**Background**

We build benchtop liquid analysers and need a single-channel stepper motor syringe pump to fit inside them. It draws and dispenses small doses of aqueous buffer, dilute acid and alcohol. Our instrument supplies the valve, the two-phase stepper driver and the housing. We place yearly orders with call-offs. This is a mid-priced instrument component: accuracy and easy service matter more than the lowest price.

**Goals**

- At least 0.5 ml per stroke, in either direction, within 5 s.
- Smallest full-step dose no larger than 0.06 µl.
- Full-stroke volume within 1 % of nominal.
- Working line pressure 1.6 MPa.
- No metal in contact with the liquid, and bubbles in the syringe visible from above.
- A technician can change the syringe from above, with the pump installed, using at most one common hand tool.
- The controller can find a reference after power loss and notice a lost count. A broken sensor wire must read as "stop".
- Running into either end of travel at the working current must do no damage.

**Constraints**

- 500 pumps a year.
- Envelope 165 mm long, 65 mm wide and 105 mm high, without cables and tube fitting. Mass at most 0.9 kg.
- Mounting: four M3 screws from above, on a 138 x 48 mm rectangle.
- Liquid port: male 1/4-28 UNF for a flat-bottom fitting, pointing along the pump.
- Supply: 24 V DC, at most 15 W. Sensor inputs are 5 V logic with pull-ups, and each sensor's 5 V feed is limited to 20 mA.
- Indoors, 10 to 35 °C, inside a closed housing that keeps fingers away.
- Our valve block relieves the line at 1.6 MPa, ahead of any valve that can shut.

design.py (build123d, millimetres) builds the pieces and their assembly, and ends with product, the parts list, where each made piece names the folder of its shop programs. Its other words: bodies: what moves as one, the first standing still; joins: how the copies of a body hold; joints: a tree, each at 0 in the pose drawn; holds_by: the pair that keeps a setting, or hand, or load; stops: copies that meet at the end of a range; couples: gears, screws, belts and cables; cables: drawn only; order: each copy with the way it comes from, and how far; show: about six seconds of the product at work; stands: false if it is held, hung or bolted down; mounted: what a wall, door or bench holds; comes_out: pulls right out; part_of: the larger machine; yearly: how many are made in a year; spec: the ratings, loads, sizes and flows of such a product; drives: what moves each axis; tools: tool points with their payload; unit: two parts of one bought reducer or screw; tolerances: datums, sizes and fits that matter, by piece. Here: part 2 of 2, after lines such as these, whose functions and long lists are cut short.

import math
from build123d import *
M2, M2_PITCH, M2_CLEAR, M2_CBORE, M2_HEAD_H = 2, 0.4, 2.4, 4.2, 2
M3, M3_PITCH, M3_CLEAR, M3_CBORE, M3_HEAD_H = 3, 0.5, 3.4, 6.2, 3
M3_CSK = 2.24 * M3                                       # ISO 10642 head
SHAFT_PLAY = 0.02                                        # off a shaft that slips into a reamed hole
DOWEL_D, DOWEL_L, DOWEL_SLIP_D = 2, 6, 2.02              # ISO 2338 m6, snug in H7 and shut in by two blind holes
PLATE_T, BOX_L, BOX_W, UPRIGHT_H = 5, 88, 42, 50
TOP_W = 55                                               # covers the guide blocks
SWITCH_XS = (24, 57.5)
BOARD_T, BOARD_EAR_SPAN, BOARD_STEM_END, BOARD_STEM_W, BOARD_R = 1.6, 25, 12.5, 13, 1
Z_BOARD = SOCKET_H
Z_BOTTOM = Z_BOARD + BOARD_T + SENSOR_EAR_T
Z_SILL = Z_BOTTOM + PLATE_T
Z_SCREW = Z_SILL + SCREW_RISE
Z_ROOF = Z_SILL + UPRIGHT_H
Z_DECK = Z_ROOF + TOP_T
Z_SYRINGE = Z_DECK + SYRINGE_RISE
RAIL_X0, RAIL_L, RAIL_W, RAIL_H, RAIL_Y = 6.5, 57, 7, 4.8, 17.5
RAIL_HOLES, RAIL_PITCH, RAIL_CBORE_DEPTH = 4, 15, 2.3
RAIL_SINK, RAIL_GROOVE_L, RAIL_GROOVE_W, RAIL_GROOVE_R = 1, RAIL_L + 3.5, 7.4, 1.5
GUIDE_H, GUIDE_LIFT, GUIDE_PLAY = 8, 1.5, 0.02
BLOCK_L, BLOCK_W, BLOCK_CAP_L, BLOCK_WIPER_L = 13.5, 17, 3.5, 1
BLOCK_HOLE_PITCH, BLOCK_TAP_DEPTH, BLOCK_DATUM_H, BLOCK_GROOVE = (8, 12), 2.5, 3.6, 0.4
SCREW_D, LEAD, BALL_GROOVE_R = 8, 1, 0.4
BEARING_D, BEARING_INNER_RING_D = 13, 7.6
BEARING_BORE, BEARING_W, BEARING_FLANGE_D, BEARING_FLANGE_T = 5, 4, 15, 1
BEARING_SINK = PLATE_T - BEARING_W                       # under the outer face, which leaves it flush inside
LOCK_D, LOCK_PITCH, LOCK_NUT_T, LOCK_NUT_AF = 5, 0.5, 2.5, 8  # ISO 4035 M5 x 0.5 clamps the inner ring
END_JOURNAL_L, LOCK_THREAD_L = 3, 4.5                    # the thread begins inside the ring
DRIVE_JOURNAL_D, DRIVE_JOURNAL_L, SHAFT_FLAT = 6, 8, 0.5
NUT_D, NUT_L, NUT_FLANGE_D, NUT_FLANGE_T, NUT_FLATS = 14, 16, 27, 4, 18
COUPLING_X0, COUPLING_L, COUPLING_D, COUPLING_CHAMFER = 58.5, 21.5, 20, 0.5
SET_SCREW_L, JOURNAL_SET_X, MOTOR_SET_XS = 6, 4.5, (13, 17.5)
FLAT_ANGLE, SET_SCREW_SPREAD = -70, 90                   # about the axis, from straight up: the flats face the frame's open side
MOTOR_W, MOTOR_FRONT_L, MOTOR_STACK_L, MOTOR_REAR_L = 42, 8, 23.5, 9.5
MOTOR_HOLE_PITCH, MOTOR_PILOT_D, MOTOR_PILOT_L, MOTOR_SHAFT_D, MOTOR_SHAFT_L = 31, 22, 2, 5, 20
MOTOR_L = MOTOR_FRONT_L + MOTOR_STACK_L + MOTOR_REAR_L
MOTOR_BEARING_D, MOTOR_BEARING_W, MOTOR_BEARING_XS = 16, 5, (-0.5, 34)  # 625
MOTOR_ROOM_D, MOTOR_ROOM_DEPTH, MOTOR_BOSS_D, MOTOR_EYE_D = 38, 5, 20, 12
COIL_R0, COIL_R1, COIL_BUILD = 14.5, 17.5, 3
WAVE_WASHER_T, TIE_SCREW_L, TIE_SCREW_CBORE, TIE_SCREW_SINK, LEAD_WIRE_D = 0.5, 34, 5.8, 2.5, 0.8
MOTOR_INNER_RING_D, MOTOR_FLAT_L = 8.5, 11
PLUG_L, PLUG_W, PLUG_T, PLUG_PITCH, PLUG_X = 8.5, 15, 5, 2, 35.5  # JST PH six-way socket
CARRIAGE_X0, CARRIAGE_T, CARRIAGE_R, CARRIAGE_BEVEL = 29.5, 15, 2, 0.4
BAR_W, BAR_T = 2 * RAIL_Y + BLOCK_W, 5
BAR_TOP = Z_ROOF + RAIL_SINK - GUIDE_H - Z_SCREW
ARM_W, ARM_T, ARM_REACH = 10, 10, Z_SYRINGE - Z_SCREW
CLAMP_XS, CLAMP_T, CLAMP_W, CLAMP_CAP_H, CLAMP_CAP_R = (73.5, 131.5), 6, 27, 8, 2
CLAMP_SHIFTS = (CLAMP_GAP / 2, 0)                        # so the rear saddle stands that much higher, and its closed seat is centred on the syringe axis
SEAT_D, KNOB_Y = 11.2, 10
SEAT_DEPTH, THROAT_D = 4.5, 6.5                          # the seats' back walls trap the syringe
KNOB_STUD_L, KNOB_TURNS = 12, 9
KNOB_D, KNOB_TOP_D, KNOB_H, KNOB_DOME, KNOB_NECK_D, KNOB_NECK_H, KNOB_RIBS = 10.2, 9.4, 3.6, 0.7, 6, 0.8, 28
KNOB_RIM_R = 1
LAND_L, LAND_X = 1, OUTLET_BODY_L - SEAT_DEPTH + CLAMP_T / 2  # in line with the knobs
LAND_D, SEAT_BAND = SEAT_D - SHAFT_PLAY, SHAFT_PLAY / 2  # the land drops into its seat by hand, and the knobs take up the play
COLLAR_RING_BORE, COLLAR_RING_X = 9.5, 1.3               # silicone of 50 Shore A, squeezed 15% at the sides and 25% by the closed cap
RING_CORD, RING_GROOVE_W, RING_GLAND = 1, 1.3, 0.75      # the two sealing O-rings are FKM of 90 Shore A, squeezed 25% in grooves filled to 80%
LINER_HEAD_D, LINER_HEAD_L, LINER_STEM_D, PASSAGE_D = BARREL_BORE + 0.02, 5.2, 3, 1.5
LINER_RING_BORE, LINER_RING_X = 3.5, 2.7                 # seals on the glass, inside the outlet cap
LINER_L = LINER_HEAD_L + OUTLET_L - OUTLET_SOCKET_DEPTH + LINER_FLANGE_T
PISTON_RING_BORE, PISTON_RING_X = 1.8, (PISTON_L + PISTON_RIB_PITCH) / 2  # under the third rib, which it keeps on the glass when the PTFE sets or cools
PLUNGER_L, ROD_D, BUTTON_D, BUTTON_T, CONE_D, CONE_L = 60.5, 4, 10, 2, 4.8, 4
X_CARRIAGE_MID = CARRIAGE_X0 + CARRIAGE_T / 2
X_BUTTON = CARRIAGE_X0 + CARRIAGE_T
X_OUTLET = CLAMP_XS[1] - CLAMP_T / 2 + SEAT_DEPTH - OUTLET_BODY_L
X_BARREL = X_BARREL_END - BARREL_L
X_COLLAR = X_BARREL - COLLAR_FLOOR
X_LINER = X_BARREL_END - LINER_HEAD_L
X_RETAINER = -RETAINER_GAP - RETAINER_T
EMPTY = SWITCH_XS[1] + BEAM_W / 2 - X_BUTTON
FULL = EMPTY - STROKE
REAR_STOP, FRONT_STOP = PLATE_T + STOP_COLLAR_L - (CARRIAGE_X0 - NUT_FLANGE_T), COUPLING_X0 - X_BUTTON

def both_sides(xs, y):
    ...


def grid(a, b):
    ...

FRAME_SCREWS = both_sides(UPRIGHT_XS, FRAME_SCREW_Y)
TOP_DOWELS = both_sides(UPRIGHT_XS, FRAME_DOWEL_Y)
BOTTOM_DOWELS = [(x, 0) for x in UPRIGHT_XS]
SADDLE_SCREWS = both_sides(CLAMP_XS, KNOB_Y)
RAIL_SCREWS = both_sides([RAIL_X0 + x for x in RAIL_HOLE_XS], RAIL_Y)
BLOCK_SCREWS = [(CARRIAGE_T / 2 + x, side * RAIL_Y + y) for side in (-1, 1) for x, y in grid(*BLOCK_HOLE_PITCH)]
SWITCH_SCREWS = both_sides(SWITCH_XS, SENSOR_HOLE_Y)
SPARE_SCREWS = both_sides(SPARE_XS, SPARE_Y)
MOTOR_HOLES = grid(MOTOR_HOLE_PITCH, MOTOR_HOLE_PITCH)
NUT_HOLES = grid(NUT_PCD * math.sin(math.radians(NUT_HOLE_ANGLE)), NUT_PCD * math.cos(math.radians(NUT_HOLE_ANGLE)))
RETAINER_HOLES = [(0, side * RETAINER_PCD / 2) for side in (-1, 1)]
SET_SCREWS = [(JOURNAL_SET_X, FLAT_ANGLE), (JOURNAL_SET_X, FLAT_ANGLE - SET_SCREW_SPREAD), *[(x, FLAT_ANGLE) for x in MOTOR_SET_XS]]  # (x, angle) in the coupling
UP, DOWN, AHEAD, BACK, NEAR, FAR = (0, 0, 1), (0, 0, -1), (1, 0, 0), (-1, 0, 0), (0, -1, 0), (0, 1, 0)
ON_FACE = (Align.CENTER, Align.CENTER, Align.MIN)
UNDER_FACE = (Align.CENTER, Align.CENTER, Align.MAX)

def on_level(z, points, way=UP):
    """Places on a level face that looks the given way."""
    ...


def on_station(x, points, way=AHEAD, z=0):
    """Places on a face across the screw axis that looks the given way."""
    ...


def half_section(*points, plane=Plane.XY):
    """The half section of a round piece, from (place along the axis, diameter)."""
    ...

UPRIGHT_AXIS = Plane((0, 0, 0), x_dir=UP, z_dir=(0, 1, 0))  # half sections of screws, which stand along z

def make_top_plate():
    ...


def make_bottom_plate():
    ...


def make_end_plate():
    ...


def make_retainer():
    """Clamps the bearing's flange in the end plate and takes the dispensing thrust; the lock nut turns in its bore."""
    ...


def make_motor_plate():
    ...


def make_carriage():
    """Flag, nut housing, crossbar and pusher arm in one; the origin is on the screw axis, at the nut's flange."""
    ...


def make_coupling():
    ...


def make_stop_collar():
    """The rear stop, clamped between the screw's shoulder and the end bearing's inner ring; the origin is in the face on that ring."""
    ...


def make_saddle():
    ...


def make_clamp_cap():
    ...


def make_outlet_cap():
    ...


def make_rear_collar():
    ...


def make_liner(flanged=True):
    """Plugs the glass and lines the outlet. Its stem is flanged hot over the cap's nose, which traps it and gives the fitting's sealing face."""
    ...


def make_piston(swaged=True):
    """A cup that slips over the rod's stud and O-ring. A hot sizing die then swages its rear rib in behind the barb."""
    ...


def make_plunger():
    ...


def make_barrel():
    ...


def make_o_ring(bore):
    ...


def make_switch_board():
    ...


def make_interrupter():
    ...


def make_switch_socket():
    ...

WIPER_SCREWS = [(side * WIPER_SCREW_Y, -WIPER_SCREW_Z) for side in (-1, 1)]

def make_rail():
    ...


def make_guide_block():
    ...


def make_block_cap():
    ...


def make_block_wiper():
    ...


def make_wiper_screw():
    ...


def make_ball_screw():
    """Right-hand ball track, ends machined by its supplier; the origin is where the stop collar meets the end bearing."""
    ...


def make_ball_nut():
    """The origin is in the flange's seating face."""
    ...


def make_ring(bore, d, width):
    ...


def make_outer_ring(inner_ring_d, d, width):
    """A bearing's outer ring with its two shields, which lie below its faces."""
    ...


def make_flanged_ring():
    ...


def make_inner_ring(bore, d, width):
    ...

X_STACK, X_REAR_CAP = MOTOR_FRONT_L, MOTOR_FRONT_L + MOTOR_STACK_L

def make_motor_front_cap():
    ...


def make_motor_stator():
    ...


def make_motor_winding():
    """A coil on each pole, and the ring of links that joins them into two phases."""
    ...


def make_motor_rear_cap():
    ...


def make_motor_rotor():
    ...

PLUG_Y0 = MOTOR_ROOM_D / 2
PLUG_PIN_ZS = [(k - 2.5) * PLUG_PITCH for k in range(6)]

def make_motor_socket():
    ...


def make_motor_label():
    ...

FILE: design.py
# ---- Bought: fasteners; the origin is in the face that bears, and the shank points down
def shank(d, length):
    tip = 0.12 * d
    return (-length, 0), (-length, d - 2 * tip), (tip - length, d), (0, d)


def cut_hexagon(top, across, depth):
    with BuildSketch(Plane.XY.offset(top)) as hexagon:
        RegularPolygon(across / 2, 6, major_radius=False)
    extrude(hexagon.sketch, depth, dir=DOWN, mode=Mode.SUBTRACT)


def make_cap_screw(d, length):
    head, key = {M2: (3.8, 1.5), M3: (5.5, 2.5)}[d]
    with BuildPart() as screw:
        revolve(half_section(*shank(d, length), (0, head), (0.9 * d, head), (d, head - 0.2 * d), (d, 0), plane=UPRIGHT_AXIS), Axis.Z)
        cut_hexagon(d, key, 0.55 * d)
    return screw.part


def make_button_screw(length):
    with BuildPart() as screw:
        revolve(half_section(*shank(M3, length), (0, 0), plane=UPRIGHT_AXIS), Axis.Z)
        with BuildSketch(Plane.XZ):
            with BuildLine():
                Polyline((1.3, 1.65), (0, 1.65), (0, 0), (2.85, 0), (2.85, 0.3))
                RadiusArc((2.85, 0.3), (1.3, 1.65), -3)
            make_face()
        revolve(axis=Axis.Z)
        cut_hexagon(1.65, 2, 1.1)
    return screw.part


def make_pan_screw(d, length, head=5.6, high=2.4):
    with BuildPart() as screw:
        revolve(half_section(*shank(d, length), (0, head), (high, head), (high, 0), plane=UPRIGHT_AXIS), Axis.Z)
        fillet(screw.edges().sort_by(Axis.Z)[-1], high / 2)
        with Locations(Location((0, 0, high)), Location((0, 0, high), (0, 0, 90))):
            Box(head / 2, head / 8, high / 2, align=UNDER_FACE, mode=Mode.SUBTRACT)
    return screw.part


def make_countersunk_screw(length):
    """The origin is in the top of its head."""
    with BuildPart() as screw:
        revolve(half_section(*shank(M3, length)[:-1], ((M3 - M3_CSK) / 2, M3), (0, M3_CSK), (0, 0), plane=UPRIGHT_AXIS), Axis.Z)
        cut_hexagon(0, 2, 1.3)
    return screw.part


def make_set_screw():
    with BuildPart() as screw:
        revolve(half_section(*shank(M3, SET_SCREW_L), (0, 0), plane=UPRIGHT_AXIS), Axis.Z)
        cut_hexagon(0, 1.5, 2.3)
    return screw.part


def make_lock_nut():
    c, corners = 0.35, LOCK_NUT_AF / math.cos(math.pi / 6)
    with BuildPart() as nut:
        with BuildSketch():
            RegularPolygon(corners / 2, 6)
        extrude(amount=LOCK_NUT_T)
        revolve(half_section((0, LOCK_D), (0, LOCK_NUT_AF - 0.1), (c, corners + 0.1), (LOCK_NUT_T - c, corners + 0.1), (LOCK_NUT_T, LOCK_NUT_AF - 0.1), (LOCK_NUT_T, LOCK_D),
                             plane=UPRIGHT_AXIS), Axis.Z, mode=Mode.INTERSECT)
    return nut.part


def make_dowel():
    with BuildPart() as dowel:
        Cylinder(DOWEL_D / 2, DOWEL_L, align=ON_FACE)
        chamfer(dowel.edges().filter_by(GeomType.CIRCLE), 0.2)
    return dowel.part


def make_knob():
    rim, top = KNOB_NECK_H + KNOB_H, KNOB_NECK_H + KNOB_H + KNOB_DOME
    with BuildPart() as knob:
        revolve(half_section(*shank(M3, KNOB_STUD_L), (0, KNOB_NECK_D), (KNOB_NECK_H, KNOB_NECK_D), (KNOB_NECK_H, 0), plane=UPRIGHT_AXIS), Axis.Z)
        with BuildSketch(Plane.XZ) as head:
            with BuildLine():
                Polyline((0, top), (0, KNOB_NECK_H), (KNOB_D / 2, KNOB_NECK_H), (KNOB_TOP_D / 2, rim))
                TangentArc((0, top), (KNOB_TOP_D / 2, rim), tangent=(1, 0))
            make_face()
            fillet(head.vertices().sort_by_distance((KNOB_TOP_D / 2, rim, 0))[0], KNOB_RIM_R)
        revolve(axis=Axis.Z)
        lean = math.degrees(math.atan((KNOB_D - KNOB_TOP_D) / 2 / KNOB_H))
        with PolarLocations(KNOB_D / 2 + 0.2, KNOB_RIBS):
            Cylinder(0.35, rim - 0.4, rotation=(0, -lean, 0), align=ON_FACE, mode=Mode.SUBTRACT)
    return knob.part


if __name__ == "__main__":
    def on_screw(x, turn=0):
        return Location((x, 0, Z_SCREW), (turn, 0, 0))

    def on_syringe(x, turn=0):
        return Location((x, 0, Z_SYRINGE), (0, 0, turn))

    motor = on_screw(BOX_L)
    motor_bearings = [on_station(BOX_L + x, [(0, 0)], z=Z_SCREW)[0] for x in MOTOR_BEARING_XS]
    end_bearing = on_station(BEARING_SINK, [(0, 0)], z=Z_SCREW)[0]
    clamps = [on_syringe(CLAMP_XS[0] + CLAMP_T / 2, 180), on_syringe(CLAMP_XS[1] - CLAMP_T / 2)]
    z_rail = Z_ROOF + RAIL_SINK
    knobs = [place for x, shift in zip(CLAMP_XS, CLAMP_SHIFTS) for place in on_level(Z_SYRINGE + CLAMP_CAP_H - shift, both_sides([x], KNOB_Y))]
    blocks = on_level(z_rail, both_sides([X_CARRIAGE_MID], RAIL_Y))
    block_ends = [block * Rot(0, 0, turn) * Pos(BLOCK_L / 2, 0, 0) for block in blocks for turn in (0, 180)]
    boards = on_level(Z_BOARD, [(x, 0) for x in SWITCH_XS])
    set_screws = [on_screw(COUPLING_X0 + x, angle) * Pos(0, 0, (d / 2 - SHAFT_FLAT if angle == FLAT_ANGLE else (d - SHAFT_PLAY) / 2) + SET_SCREW_L)
                  for (x, angle), d in zip(SET_SCREWS, (DRIVE_JOURNAL_D, DRIVE_JOURNAL_D, MOTOR_SHAFT_D, MOTOR_SHAFT_D))]
    dowels = on_level(Z_ROOF - DOWEL_L / 2, TOP_DOWELS) + on_level(Z_SILL - DOWEL_L / 2, BOTTOM_DOWELS)

    saddle, clamp_cap, knob, dowel = make_saddle(), make_clamp_cap(), make_knob(), make_dowel()
    rail, block, block_cap, wiper, wiper_screw = make_rail(), make_guide_block(), make_block_cap(), make_block_wiper(), make_wiper_screw()
    board, interrupter, switch_socket = make_switch_board(), make_interrupter(), make_switch_socket()
    tie_screw = make_pan_screw(M3, TIE_SCREW_L)
    motor_outer, motor_inner = make_outer_ring(MOTOR_INNER_RING_D, MOTOR_BEARING_D, MOTOR_BEARING_W), make_inner_ring(MOTOR_SHAFT_D, MOTOR_INNER_RING_D, MOTOR_BEARING_W)
    m2x5, m2x6, m3x8, m3x14 = (make_cap_screw(d, length) for d, length in ((M2, 5), (M2, 6), (M3, 8), (M3, 14)))
    button8, button10, sunk8, pan6, set_screw = make_button_screw(8), make_button_screw(10), make_countersunk_screw(8), make_pan_screw(M3, 6), make_set_screw()

    assembly = Compound(children=[
        Location((0, 0, Z_ROOF)) * make_top_plate(),  # Top plate-1
        Location((0, 0, Z_SILL)) * make_bottom_plate(),  # Bottom plate-1
        on_screw(0) * make_end_plate(),  # End plate-1
        on_screw(BOX_L - PLATE_T) * make_motor_plate(),  # Motor plate-1
        *[place * dowel for place in dowels],  # Dowel
        *[place * m3x8 for place in on_level(Z_DECK - M3_HEAD_H, FRAME_SCREWS)],  # Top screw
        *[place * button10 for place in on_level(Z_BOTTOM, FRAME_SCREWS, DOWN)],  # Bottom screw
        *[place * rail for place in on_level(z_rail, both_sides([RAIL_X0], RAIL_Y))],  # Rail
        *[place * m2x6 for place in on_level(z_rail - RAIL_H + RAIL_CBORE_DEPTH, RAIL_SCREWS, DOWN)],  # Rail screw
        *[place * block for place in blocks],  # Guide block
        *[place * block_cap for place in block_ends],  # Block end cap
        *[place * Pos(BLOCK_CAP_L, 0, 0) * wiper for place in block_ends],  # Block wiper
        *[end * place * wiper_screw for end in block_ends for place in on_station(BLOCK_CAP_L + BLOCK_WIPER_L, WIPER_SCREWS)],  # Wiper screw
        on_screw(CARRIAGE_X0) * make_carriage(),  # Carriage-1
        *[on_screw(CARRIAGE_X0) * place * m2x5 for place in on_level(BAR_TOP - BAR_T + M2_HEAD_H, BLOCK_SCREWS, DOWN)],  # Block screw
        on_screw(CARRIAGE_X0) * make_ball_nut(),  # Ball nut-1
        *[place * button10 for place in on_station(CARRIAGE_X0 - NUT_FLANGE_T, NUT_HOLES, BACK, Z_SCREW)],  # Nut screw
        on_screw(PLATE_T) * make_ball_screw(),  # Ball screw-1
        on_screw(PLATE_T) * make_stop_collar(),  # Stop collar-1
        end_bearing * make_flanged_ring(),  # End bearing outer ring-1
        end_bearing * make_inner_ring(BEARING_BORE, BEARING_INNER_RING_D, BEARING_W),  # End bearing inner ring-1
        on_screw(X_RETAINER) * make_retainer(),  # Bearing retainer-1
        *[place * m2x5 for place in on_station(X_RETAINER, RETAINER_HOLES, BACK, Z_SCREW)],  # Retainer screw
        on_station(BEARING_SINK, [(0, 0)], BACK, Z_SCREW)[0] * make_lock_nut(),  # Lock nut-1
        on_screw(COUPLING_X0) * make_coupling(),  # Coupling-1
        *[place * set_screw for place in set_screws],  # Set screw
        motor * make_motor_front_cap(),  # Motor front cap-1
        motor * make_motor_stator(),  # Motor stator-1
        motor * make_motor_winding(),  # Motor winding-1
        motor * make_motor_rear_cap(),  # Motor rear cap-1
        motor * make_motor_rotor(),  # Motor rotor-1
        *[place * motor_outer for place in motor_bearings],  # Motor bearing outer ring
        *[place * motor_inner for place in motor_bearings],  # Motor bearing inner ring
        motor * Pos(MOTOR_BEARING_XS[1] + MOTOR_BEARING_W, 0, 0) * make_ring(MOTOR_EYE_D, MOTOR_BEARING_D - 0.2, WAVE_WASHER_T),  # Motor wave washer-1
        *[motor * place * tie_screw for place in on_station(MOTOR_L - TIE_SCREW_SINK, MOTOR_HOLES)],  # Motor tie screw
        motor * make_motor_socket(),  # Motor socket-1
        motor * make_motor_label(),  # Motor label-1
        *[place * m3x8 for place in on_station(BOX_L - PLATE_T, MOTOR_HOLES, BACK, Z_SCREW)],  # Motor screw
        *[place * board for place in boards],  # Switch board
        *[place * Pos(0, 0, BOARD_T) * interrupter for place in boards],  # Interrupter
        *[place * switch_socket for place in boards],  # Switch socket
        *[place * button8 for place in on_level(Z_BOARD, SWITCH_SCREWS, DOWN)],  # Switch screw
        *[place * pan6 for place in on_level(Z_BOTTOM, SPARE_SCREWS, DOWN)],  # Spare screw
        *[place * Pos(0, 0, shift) * saddle for place, shift in zip(clamps, CLAMP_SHIFTS)],  # Saddle
        *[place * sunk8 for place in on_level(Z_ROOF, SADDLE_SCREWS, DOWN)],  # Saddle screw
        *[place * Pos(0, 0, -shift) * clamp_cap for place, shift in zip(clamps, CLAMP_SHIFTS)],  # Clamp cap
        *[place * knob for place in knobs],  # Knob
        on_syringe(X_BARREL) * make_barrel(),  # Barrel-1
        on_syringe(X_COLLAR) * make_rear_collar(),  # Rear collar-1
        on_station(X_COLLAR + COLLAR_RING_X, [(0, 0)], z=Z_SYRINGE)[0] * make_o_ring(COLLAR_RING_BORE),  # Collar O-ring-1
        on_syringe(X_OUTLET) * make_outlet_cap(),  # Outlet cap-1
        on_syringe(X_LINER) * make_liner(),  # Outlet liner-1
        on_station(X_LINER + LINER_RING_X, [(0, 0)], z=Z_SYRINGE)[0] * make_o_ring(LINER_RING_BORE),  # Liner O-ring-1
        on_syringe(X_BUTTON) * make_plunger(),  # Plunger-1
        on_syringe(X_BUTTON + PLUNGER_L) * make_piston(),  # Piston-1
        on_station(X_BUTTON + PLUNGER_L + PISTON_RING_X, [(0, 0)], z=Z_SYRINGE)[0] * make_o_ring(PISTON_RING_BORE),  # Piston O-ring-1
        on_station(X_BUTTON - ARM_T, [(0, 0)], BACK, Z_SYRINGE)[0] * m3x14,  # Plunger screw-1
    ])


def copies(name, first, last=None):
    """Name-1 to Name-first, or Name-first to Name-last."""
    return [f"{name}-{k}" for k in (range(first, last + 1) if last else range(1, first + 1))]


def made(folder, material="aluminium 6061-T6", finish="anodised aluminium", **more):
    return {"folder": folder, "material": material, "finish": finish, **more}


def bought(name, material, finish, grams, **more):
    return {"bought": name, "material": material, "finish": finish, "grams": grams, **more}


def thread(male, d, pitch, start, end):
    return {"male": male, "d": d, "pitch": pitch, "from": list(start), "to": list(end)}


def put(pieces, way, travel, **more):
    return {"put": [pieces] if isinstance(pieces, str) else pieces, "from": list(way), "travel": travel, **more}


def radial(angle):
    return 0, -math.sin(math.radians(angle)), math.cos(math.radians(angle))


def phase_lead(pin_z, angle, colour):
    """Inside the motor's rear cap: from a pin of its socket to the end of the coil at that angle from +y."""
    r, a = (COIL_R0 + COIL_R1) / 2, math.radians(angle)
    y, z = r * math.cos(a), r * math.sin(a)
    return {"d": LEAD_WIRE_D, "finish": f"{colour} plastic", "through": [
        ["frame", [BOX_L + PLUG_X, PLUG_Y0, Z_SCREW + pin_z], [0, -1, math.copysign(0.6, angle)]],
        ["frame", [BOX_L + X_REAR_CAP + COIL_BUILD + LEAD_WIRE_D / 2, y, Z_SCREW + z], [0, y - PLUG_Y0, z - pin_z]]]}


SYRINGE_BAR = 16
WORKING_THRUST = 45                                      # N: 31 for that pressure on the piston, and 14 of seal drag
RATED_THRUST = 60                                        # tips the guide blocks with 2.5 N m of their static 5.7
MOTOR_AMPS, MOTOR_TORQUE, DETENT_TORQUE = 1.1, 300, 10
DRIVE_AMPS, SCREW_EFFICIENCY = 0.25, 0.9                 # rms a phase, microstepped: 0.35 A at the crest
DRAG_TORQUE, IRON_TORQUE, RAMP_TORQUE = 4, 10, 3         # N mm: bearings, nut and wipers; iron loss at 600 rpm; reaching that speed in 0.2 s
DRIVE_TORQUE, THRUST_PER_TORQUE = MOTOR_TORQUE * DRIVE_AMPS / MOTOR_AMPS, 2 * math.pi * SCREW_EFFICIENCY / LEAD
# Against its detent the motor pulls 58 N mm. The rated thrust with all three losses takes 28, so it keeps its steps with a margin of 2.1, and up to 233 N.
PEAK_THRUST = round((DRIVE_TORQUE - DETENT_TORQUE - DRAG_TORQUE - IRON_TORQUE - RAMP_TORQUE) * THRUST_PER_TORQUE)
# With the detent's help a stall pushes 442 N. At a stop this force closes within the screw, past the guides and the end bearing.
STALL_THRUST = round((DRIVE_TORQUE + DETENT_TORQUE) * THRUST_PER_TORQUE)
MOTOR = "stepper motor Minebea 17PY-Z142, NEMA 17, 0.9 deg, 4.2 V 1.1 A, 0.3 N m"
BALL_SCREW = "ball screw 0801, 8 x 1, with flanged nut"
FIXED_BEARING = "flanged ball bearing F695ZZ, 5 x 13 x 4"
GUIDE = "linear guide MGN7C, rail 57 long"
MOTOR_FIXED = ["Motor front cap-1", "Motor stator-1", "Motor winding-1", "Motor rear cap-1", *copies("Motor bearing outer ring", 2),
               "Motor wave washer-1", *copies("Motor tie screw", 4), "Motor socket-1", "Motor label-1"]
MOTOR_TURNING = ["Motor rotor-1", *copies("Motor bearing inner ring", 2)]
BLOCKS = [[f"Guide block-{k + 1}", *copies("Block end cap", 2 * k + 1, 2 * k + 2), *copies("Block wiper", 2 * k + 1, 2 * k + 2), *copies("Wiper screw", 4 * k + 1, 4 * k + 4)] for k in (0, 1)]
END_BEARING = ["End bearing outer ring-1", "End bearing inner ring-1"]
SLIDE = ["Carriage-1", *BLOCKS[0], *BLOCKS[1], *copies("Block screw", 8)]

product = {
    "name": "Open-frame stepper syringe pump",
    "yearly": 500,
    "pieces": {
        "Top plate": made("top_plate"),
        "Bottom plate": made("bottom_plate"),
        "End plate": made("end_plate"),
        "Motor plate": made("motor_plate"),
        "Bearing retainer": made("bearing_retainer"),
        "Carriage": made("carriage"),
        "Coupling": made("coupling"),
        "Stop collar": made("stop_collar", "stainless steel 304", "stainless steel"),
        "Saddle": made("saddle"),
        "Clamp cap": made("clamp_cap"),
        "Outlet cap": made("outlet_cap", "stainless steel 304", "stainless steel"),
        "Rear collar": made("rear_collar", "stainless steel 304", "stainless steel"),
        "Plunger": made("plunger", "stainless steel 304", "stainless steel"),
        "Outlet liner": made("outlet_liner", "PTFE", "white plastic", set=True),
        "Piston": made("piston", "PTFE", "white plastic", set=True),
        "Switch board": made("switch_board", "FR4", "#1f5a3c plastic"),
        "Barrel": bought("precision-bore borosilicate glass tube 8 x 5 x 57, bore +-0.01", "glass", "clear", 4),
        "Liner O-ring": {"bought": f"ORING {LINER_RING_BORE}x{RING_CORD}", "material": "rubber FKM"},
        "Piston O-ring": {"bought": f"ORING {PISTON_RING_BORE}x{RING_CORD}", "material": "rubber FKM"},
        "Collar O-ring": {"bought": f"ORING {COLLAR_RING_BORE}x{RING_CORD}", "material": "silicone", "finish": "black rubber"},
        "Knob": bought("knurled thumb screw M3x12, plastic head on a steel stud", "stainless steel 304", "black plastic", 1,
                       threads=[thread(True, M3, M3_PITCH, (0, 0, 0), (0, 0, -KNOB_STUD_L))]),
        "Interrupter": bought("slot photo interrupter Vishay TCST2103, 3.1 mm gap, 5 V 20 mA", "PC", "black plastic", 1),
        "Switch socket": bought("socket JST S3B-XH, 3-way, 3 A", "PA6", "#d5d9dc plastic", 0.4),
        "Ball screw": bought(BALL_SCREW, "bearing steel 100Cr6", "#6a6a6c steel", 21,
                             threads=[thread(True, LOCK_D, LOCK_PITCH, (-END_JOURNAL_L, 0, 0), (-END_JOURNAL_L - LOCK_THREAD_L, 0, 0))]),
        "Ball nut": bought(BALL_SCREW, "bearing steel 100Cr6", "#4c4a46 steel", 20),
        "End bearing outer ring": bought(FIXED_BEARING, "bearing steel 100Cr6", "steel", 1.9),
        "End bearing inner ring": bought(FIXED_BEARING, "bearing steel 100Cr6", "steel", 0.8),
        "Rail": bought(GUIDE, "stainless steel 420", "steel", 13),
        "Guide block": bought(GUIDE, "stainless steel 420", "steel", 8,
                              threads=[thread(False, M2, M2_PITCH, (x, y, -GUIDE_H), (x, y, BLOCK_TAP_DEPTH - GUIDE_H)) for x, y in grid(*BLOCK_HOLE_PITCH)]),
        "Block end cap": bought(GUIDE, "acetal (POM)", "#0f7a50 plastic", 0.4),
        "Block wiper": bought(GUIDE, "rubber NBR", "#c0202c plastic", 0.1),
        "Wiper screw": bought(GUIDE, "stainless steel 304", "stainless steel", 0.05),
        "Motor front cap": bought(MOTOR, "aluminium A380", "#a4a7ad aluminium", 24,
                                  threads=[thread(False, M3, M3_PITCH, (0, y, z), (MOTOR_FRONT_L, y, z)) for y, z in MOTOR_HOLES]),
        "Motor stator": bought(MOTOR, "electrical steel M400-50A", "black paint", 120),
        "Motor winding": bought(MOTOR, "copper", "copper", 30),
        "Motor rear cap": bought(MOTOR, "aluminium A380", "#a4a7ad aluminium", 24),
        "Motor rotor": bought(MOTOR, "stainless steel 430", "steel", 80),
        "Motor bearing outer ring": bought(MOTOR, "bearing steel 100Cr6", "steel", 3.5),
        "Motor bearing inner ring": bought(MOTOR, "bearing steel 100Cr6", "steel", 1.5),
        "Motor wave washer": bought(MOTOR, "spring steel", "blackened steel", 0.2),
        "Motor tie screw": bought(MOTOR, "bolt steel 23MnB4", "zinc steel", 2, threads=[thread(True, M3, M3_PITCH, (0, 0, 0), (0, 0, -TIE_SCREW_L))]),
        "Motor socket": bought(MOTOR, "PA6", "white plastic", 0.6),
        "Motor label": bought(MOTOR, "PET", "#dcdcdc plastic", 0.05),
        "Dowel": {"bought": "ISO2338 2x6"},
        "Top screw": {"bought": "ISO4762 M3x8", "finish": "stainless steel"},
        "Bottom screw": {"bought": "ISO7380 M3x10", "finish": "stainless steel"},
        "Rail screw": {"bought": "ISO4762 M2x6", "finish": "stainless steel"},
        "Block screw": {"bought": "ISO4762 M2x5", "finish": "stainless steel"},
        "Nut screw": {"bought": "ISO7380 M3x10", "finish": "stainless steel"},
        "Retainer screw": {"bought": "ISO4762 M2x5", "finish": "stainless steel"},
        "Lock nut": {"bought": "ISO4035 M5x0.5", "finish": "stainless steel"},
        "Set screw": {"bought": "ISO4026 M3x6", "finish": "stainless steel"},
        "Motor screw": {"bought": "ISO4762 M3x8", "finish": "stainless steel"},
        "Switch screw": {"bought": "ISO7380 M3x8", "finish": "stainless steel"},
        "Spare screw": {"bought": "ISO7045 M3x6", "finish": "stainless steel"},
        "Saddle screw": {"bought": "ISO10642 M3x8", "finish": "stainless steel"},
        "Plunger screw": {"bought": "ISO4762 M3x14", "finish": "stainless steel"},
    },
    "bodies": {
        "frame": ["Top plate-1"],
        "carriage": [*SLIDE, "Ball nut-1", *copies("Nut screw", 4), "Plunger-1", "Piston-1", "Piston O-ring-1", "Plunger screw-1"],
        "spindle": ["Ball screw-1", "Stop collar-1", "End bearing inner ring-1", "Lock nut-1", "Coupling-1", *copies("Set screw", 4), *MOTOR_TURNING],
        **{f"knob {k}": [f"Knob-{k}"] for k in range(1, 5)},
    },
    "joins": [
        ["Piston-1", "Plunger-1", "stake"],
        # Both steel ends are bonded with a flexible epoxy of 40 Shore D, cured at 60 C, so that they stay shrunk on the glass from 5 to 40 C.
        ["Barrel-1", "Outlet cap-1", "glue"],
        ["Barrel-1", "Rear collar-1", "glue"],
        ["Outlet liner-1", "Barrel-1", "press"],
        ["Outlet liner-1", "Outlet cap-1", "stake"],
        *[[f"{part}-{k}", f"Switch board-{k}", "solder"] for part in ("Interrupter", "Switch socket") for k in (1, 2)],
    ],
    "joints": [
        {"name": "stroke", "type": "slide", "on": "frame", "moves": "carriage", "at": [X_CARRIAGE_MID, 0, Z_SCREW], "axis": list(AHEAD), "range": [REAR_STOP, FRONT_STOP]},
        {"name": "spindle", "type": "hinge", "on": "frame", "moves": "spindle", "at": [COUPLING_X0, 0, Z_SCREW], "axis": list(AHEAD)},
        *[{"name": f"knob {k + 1}", "type": "screw", "on": "frame", "moves": f"knob {k + 1}", "at": [x, y, Z_SYRINGE], "axis": list(UP), "pitch": M3_PITCH,
           "range": [0, KNOB_TURNS * 360], "comes_out": True, "holds_by": [f"Knob-{k + 1}", f"Clamp cap-{k // 2 + 1}"]} for k, (x, y) in enumerate(SADDLE_SCREWS)],
    ],
    "stops": [{"joint": "stroke", "at": REAR_STOP, "between": ["Ball nut-1", "Stop collar-1"]},
              {"joint": "stroke", "at": FRONT_STOP, "between": ["Carriage-1", "Coupling-1"]}],
    "couples": [{"follows": "spindle", "drive": "stroke", "ratio": -360 / LEAD, "between": ["Ball screw-1", "Ball nut-1"], "unit": True}],
    # One 0.9 degree step is 0.0025 mm, or 0.049 microlitres. 10 mm/s is 600 rpm. The peak thrust is set by the host driver's current.
    # Without power, seal drag and the motor's detent torque hold the plunger. The host takes up the bearing's and the nut's play after each reversal.
    "drives": [{"joint": "stroke", "by": ["Motor stator-1", "Motor rotor-1"], "rated": RATED_THRUST, "peak": PEAK_THRUST, "speed": 10, "brake": False}],
    "tools": [{"on": "Carriage-1", "at": [X_BUTTON, 0, Z_SYRINGE], "payload_kg": round(WORKING_THRUST / 9.81, 1)}],
    # Electrics. The driver, the supply and the stop button belong to the host; the pump ends at its three keyed sockets.
    #   24 V DC, 1.5 A, 15 W: fused host supply -> host stop contact -> host chopper driver, set to DRIVE_AMPS. At 600 rpm the coils ask 18 V of it.
    #   The wiring bears the motor's full 1.1 A.
    #   The coupling is rigid, so the host's valve block must relieve the line at 16 bar, ahead of any valve that can shut: that holds the plunger to 45 N.
    #   Without it, a stall on a shut line passes the guides' rating at 136 N and breaks the glass.
    #   Motor: driver A+, A-, B+, B- -> Motor socket pins 1, 3, 4, 6 (2 A each) -> the four AWG 26 leads below -> winding.
    #   5 V DC, 40 mA: the driver's sensor port -> each Switch socket, pin 1 +5 V, pin 2 signal, pin 3 ground -> board tracks -> interrupter.
    #   Each switch goes high when the flag cuts its beam; with 10k pull-ups at the host, also when a wire breaks. Each stays covered up to its stop.
    #   Switch 2 is home: it bars dispensing, 1 mm before the piston would bottom. The stroke is 12000 steps from there.
    #   Switch 1 checks that count at 8800 steps, and bars filling 3200 steps after its edge; found high at power-up, it bars filling at once.
    #   The host seeks home, and runs the last millimetre each way, at 2 mm/s. On either stop the face that it meets brakes the screw; the host backs off it at full current.
    #   There is no brake, encoder or fan, and no cable moves.
    "cables": [phase_lead(PLUG_PIN_ZS[pin - 1], angle, colour) for pin, angle, colour in ((1, -67.5, "red"), (3, -22.5, "yellow"), (4, 22.5, "blue"), (6, 67.5, "orange"))],
    # Set screws, nut screws, block screws, retainer screws and the lock nut take medium thread locker; the plunger screw, undone for each syringe, takes none.
    # Every screw is tightened for good at its step.
    "order": [
        {"put": ["Top plate-1"]},
        put(copies("Dowel", 4), DOWN, 8),
        put(copies("Saddle", 2), UP, 10),
        put(copies("Saddle screw", 4), DOWN, 12),
        # Each block, on its rail, is held against the carriage's ledge and screwed down.
        {"group": "slide", "steps": [
            {"put": ["Carriage-1"]},
            put(["Rail-1", *BLOCKS[0]], NEAR, 20),
            put(copies("Block screw", 4), DOWN, 12),
            put(["Rail-2", *BLOCKS[1]], FAR, 20),
            put(copies("Block screw", 5, 8), DOWN, 12)]},
        put("@slide", DOWN, 30),
        # Rail 1 is pushed to its datum wall and screwed down; then rail 2, where the carriage lays it as it is slid to each end.
        *[put([f"Rail screw-{k}", f"Rail screw-{k + 2}"], DOWN, 15, aside={part: [to, 0, 0] for part in SLIDE}) for k, to in ((1, EMPTY), (5, FULL), (2, EMPTY), (6, FULL))],
        {"group": "motor", "steps": [
            {"put": ["Motor plate-1"]},
            put(MOTOR_FIXED + MOTOR_TURNING, AHEAD, 25),
            put(copies("Motor screw", 4), BACK, 12),
            put("Coupling-1", BACK, 15)]},
        put("@motor", DOWN, 10),
        put(copies("Top screw", 3, 4), UP, 15),
        # The coupling is fixed against the screw's shoulder and still slides on the motor shaft.
        # The nut, run up to the coupling, centres itself on the motor's axis and is tightened from the frame's open end.
        put(["Ball screw-1", "Ball nut-1"], BACK, 45),
        *[put(f"Set screw-{k + 1}", radial(angle), 12) for k, (_, angle) in enumerate(SET_SCREWS[:2])],
        put(copies("Nut screw", 4), BACK, 15),
        put("Stop collar-1", BACK, 12),
        # The end plate's empty seat passes over the journal with room to clear the dowels; the bearing follows from outside, without force.
        {"put": ["End plate-1"], "path": [[0, 0, -DOWEL_L / 2 - 0.2], [-12, 0, 0]]},
        put(copies("Top screw", 2), UP, 15),
        put(END_BEARING, BACK, 10),
        put("Bearing retainer-1", BACK, 8),

        put(copies("Retainer screw", 2), BACK, 10),
        # The coupling is held while the lock nut is tightened to 0.5 N m.
        put("Lock nut-1", BACK, 8),
        *[{"group": f"switch {k}", "steps": [
            {"put": [f"Switch board-{k}"]},
            put(f"Interrupter-{k}", UP, 6),
            put(f"Switch socket-{k}", DOWN, 6)]} for k in (1, 2)],
        {"group": "floor", "steps": [
            {"put": ["Bottom plate-1"]},
            put(copies("Dowel", 5, 6), UP, 8),
            put(copies("Spare screw", 4), DOWN, 10)]},
        put("@floor", DOWN, 10),
        put(copies("Bottom screw", 4), DOWN, 14),
        # Last, with the frame closed and the screw pushed home on its bearing, the coupling is fixed on the motor shaft.
        put(copies("Set screw", 3, 4), radial(FLAT_ANGLE), 12),
        put("@switch 1", DOWN, 12),
        put("@switch 2", DOWN, 12),
        put(copies("Switch screw", 4), DOWN, 12),
        {"group": "plunger", "steps": [
            {"put": ["Plunger-1"]},
            put("Piston O-ring-1", AHEAD, 4),
            put("Piston-1", AHEAD, 8)]},
        {"group": "liner", "steps": [
            {"put": ["Outlet liner-1"]},
            put("Liner O-ring-1", BACK, 5)]},
        {"group": "collar", "steps": [
            {"put": ["Rear collar-1"]},
            put("Collar O-ring-1", BACK, 4)]},
        # Both steel ends lie in one V-block, on their common diameter, while the glue cures; the plunger goes in once they are cold.
        {"group": "syringe", "steps": [
            {"put": ["Outlet cap-1"]},
            put("@liner", BACK, 20),
            put("Barrel-1", BACK, 8),
            put("@collar", BACK, 8),
            put("@plunger", BACK, 45)]},
        put("@syringe", UP, 15),
        # The rear cap is closed first, so that the outlet is gripped where the barrel lies; the plunger then finds its place in the arm's clearance hole.
        put(copies("Clamp cap", 2), UP, 10),
        put(copies("Knob", 2), UP, 15),
        put(copies("Knob", 3, 4), UP, 15),
        put("Plunger screw-1", BACK, 18),
    ],
    "tolerances": {
        "Saddle": {"features": [{"at": [SEAT_DEPTH / 2, 0, 0], "d": SEAT_D, "size": [-SEAT_BAND, SEAT_BAND]}]},
        "Clamp cap": {"features": [{"at": [SEAT_DEPTH / 2, 0, 0], "d": SEAT_D, "size": [-SEAT_BAND, SEAT_BAND]}]},
        "Outlet cap": {"features": [{"at": [LAND_X, 0, 0], "d": LAND_D, "size": [-SEAT_BAND, SEAT_BAND]}]},
    },
    "show": [
        {"move": {"stroke": EMPTY}, "seconds": 1.4, "steady": True},
        {"move": {"stroke": FULL}, "seconds": 3, "steady": True},
        {"move": {"stroke": 0}, "seconds": 1.7, "steady": True},
    ],
    # It hangs by its top plate inside the host, whose housing keeps fingers from the open screw.
    "stands": False,
    "mounted": ["Top plate-1"],
    "part_of": "liquid dosing instrument",
    "spec": {
        "grams": 750,
        "volts": 24,
        "watts": 15,
        "size": [149, TOP_W, 92],
        "mates": [["Outlet cap-1", "1/4-28"], ["Motor plate-1", "NEMA 17"]],
        "flows": [{"of": "water", "bar": SYRINGE_BAR, "in": [X_LINER - 1, 0, Z_SYRINGE], "out": [X_LINER + LINER_L - 1, 0, Z_SYRINGE], "bore": PASSAGE_D}],
        "work": [{"drive": "stroke", "by": "motor", "out": "stroke", "travel": FRONT_STOP - REAR_STOP, "newtons": WORKING_THRUST, "rated": RATED_THRUST}],
        "loads": [{"in": "Barrel-1", "bar": SYRINGE_BAR}, {"on": "Carriage-1", "newtons": STALL_THRUST, "way": list(BACK), "at": [X_BUTTON, 0, Z_SYRINGE]}],
    },
}
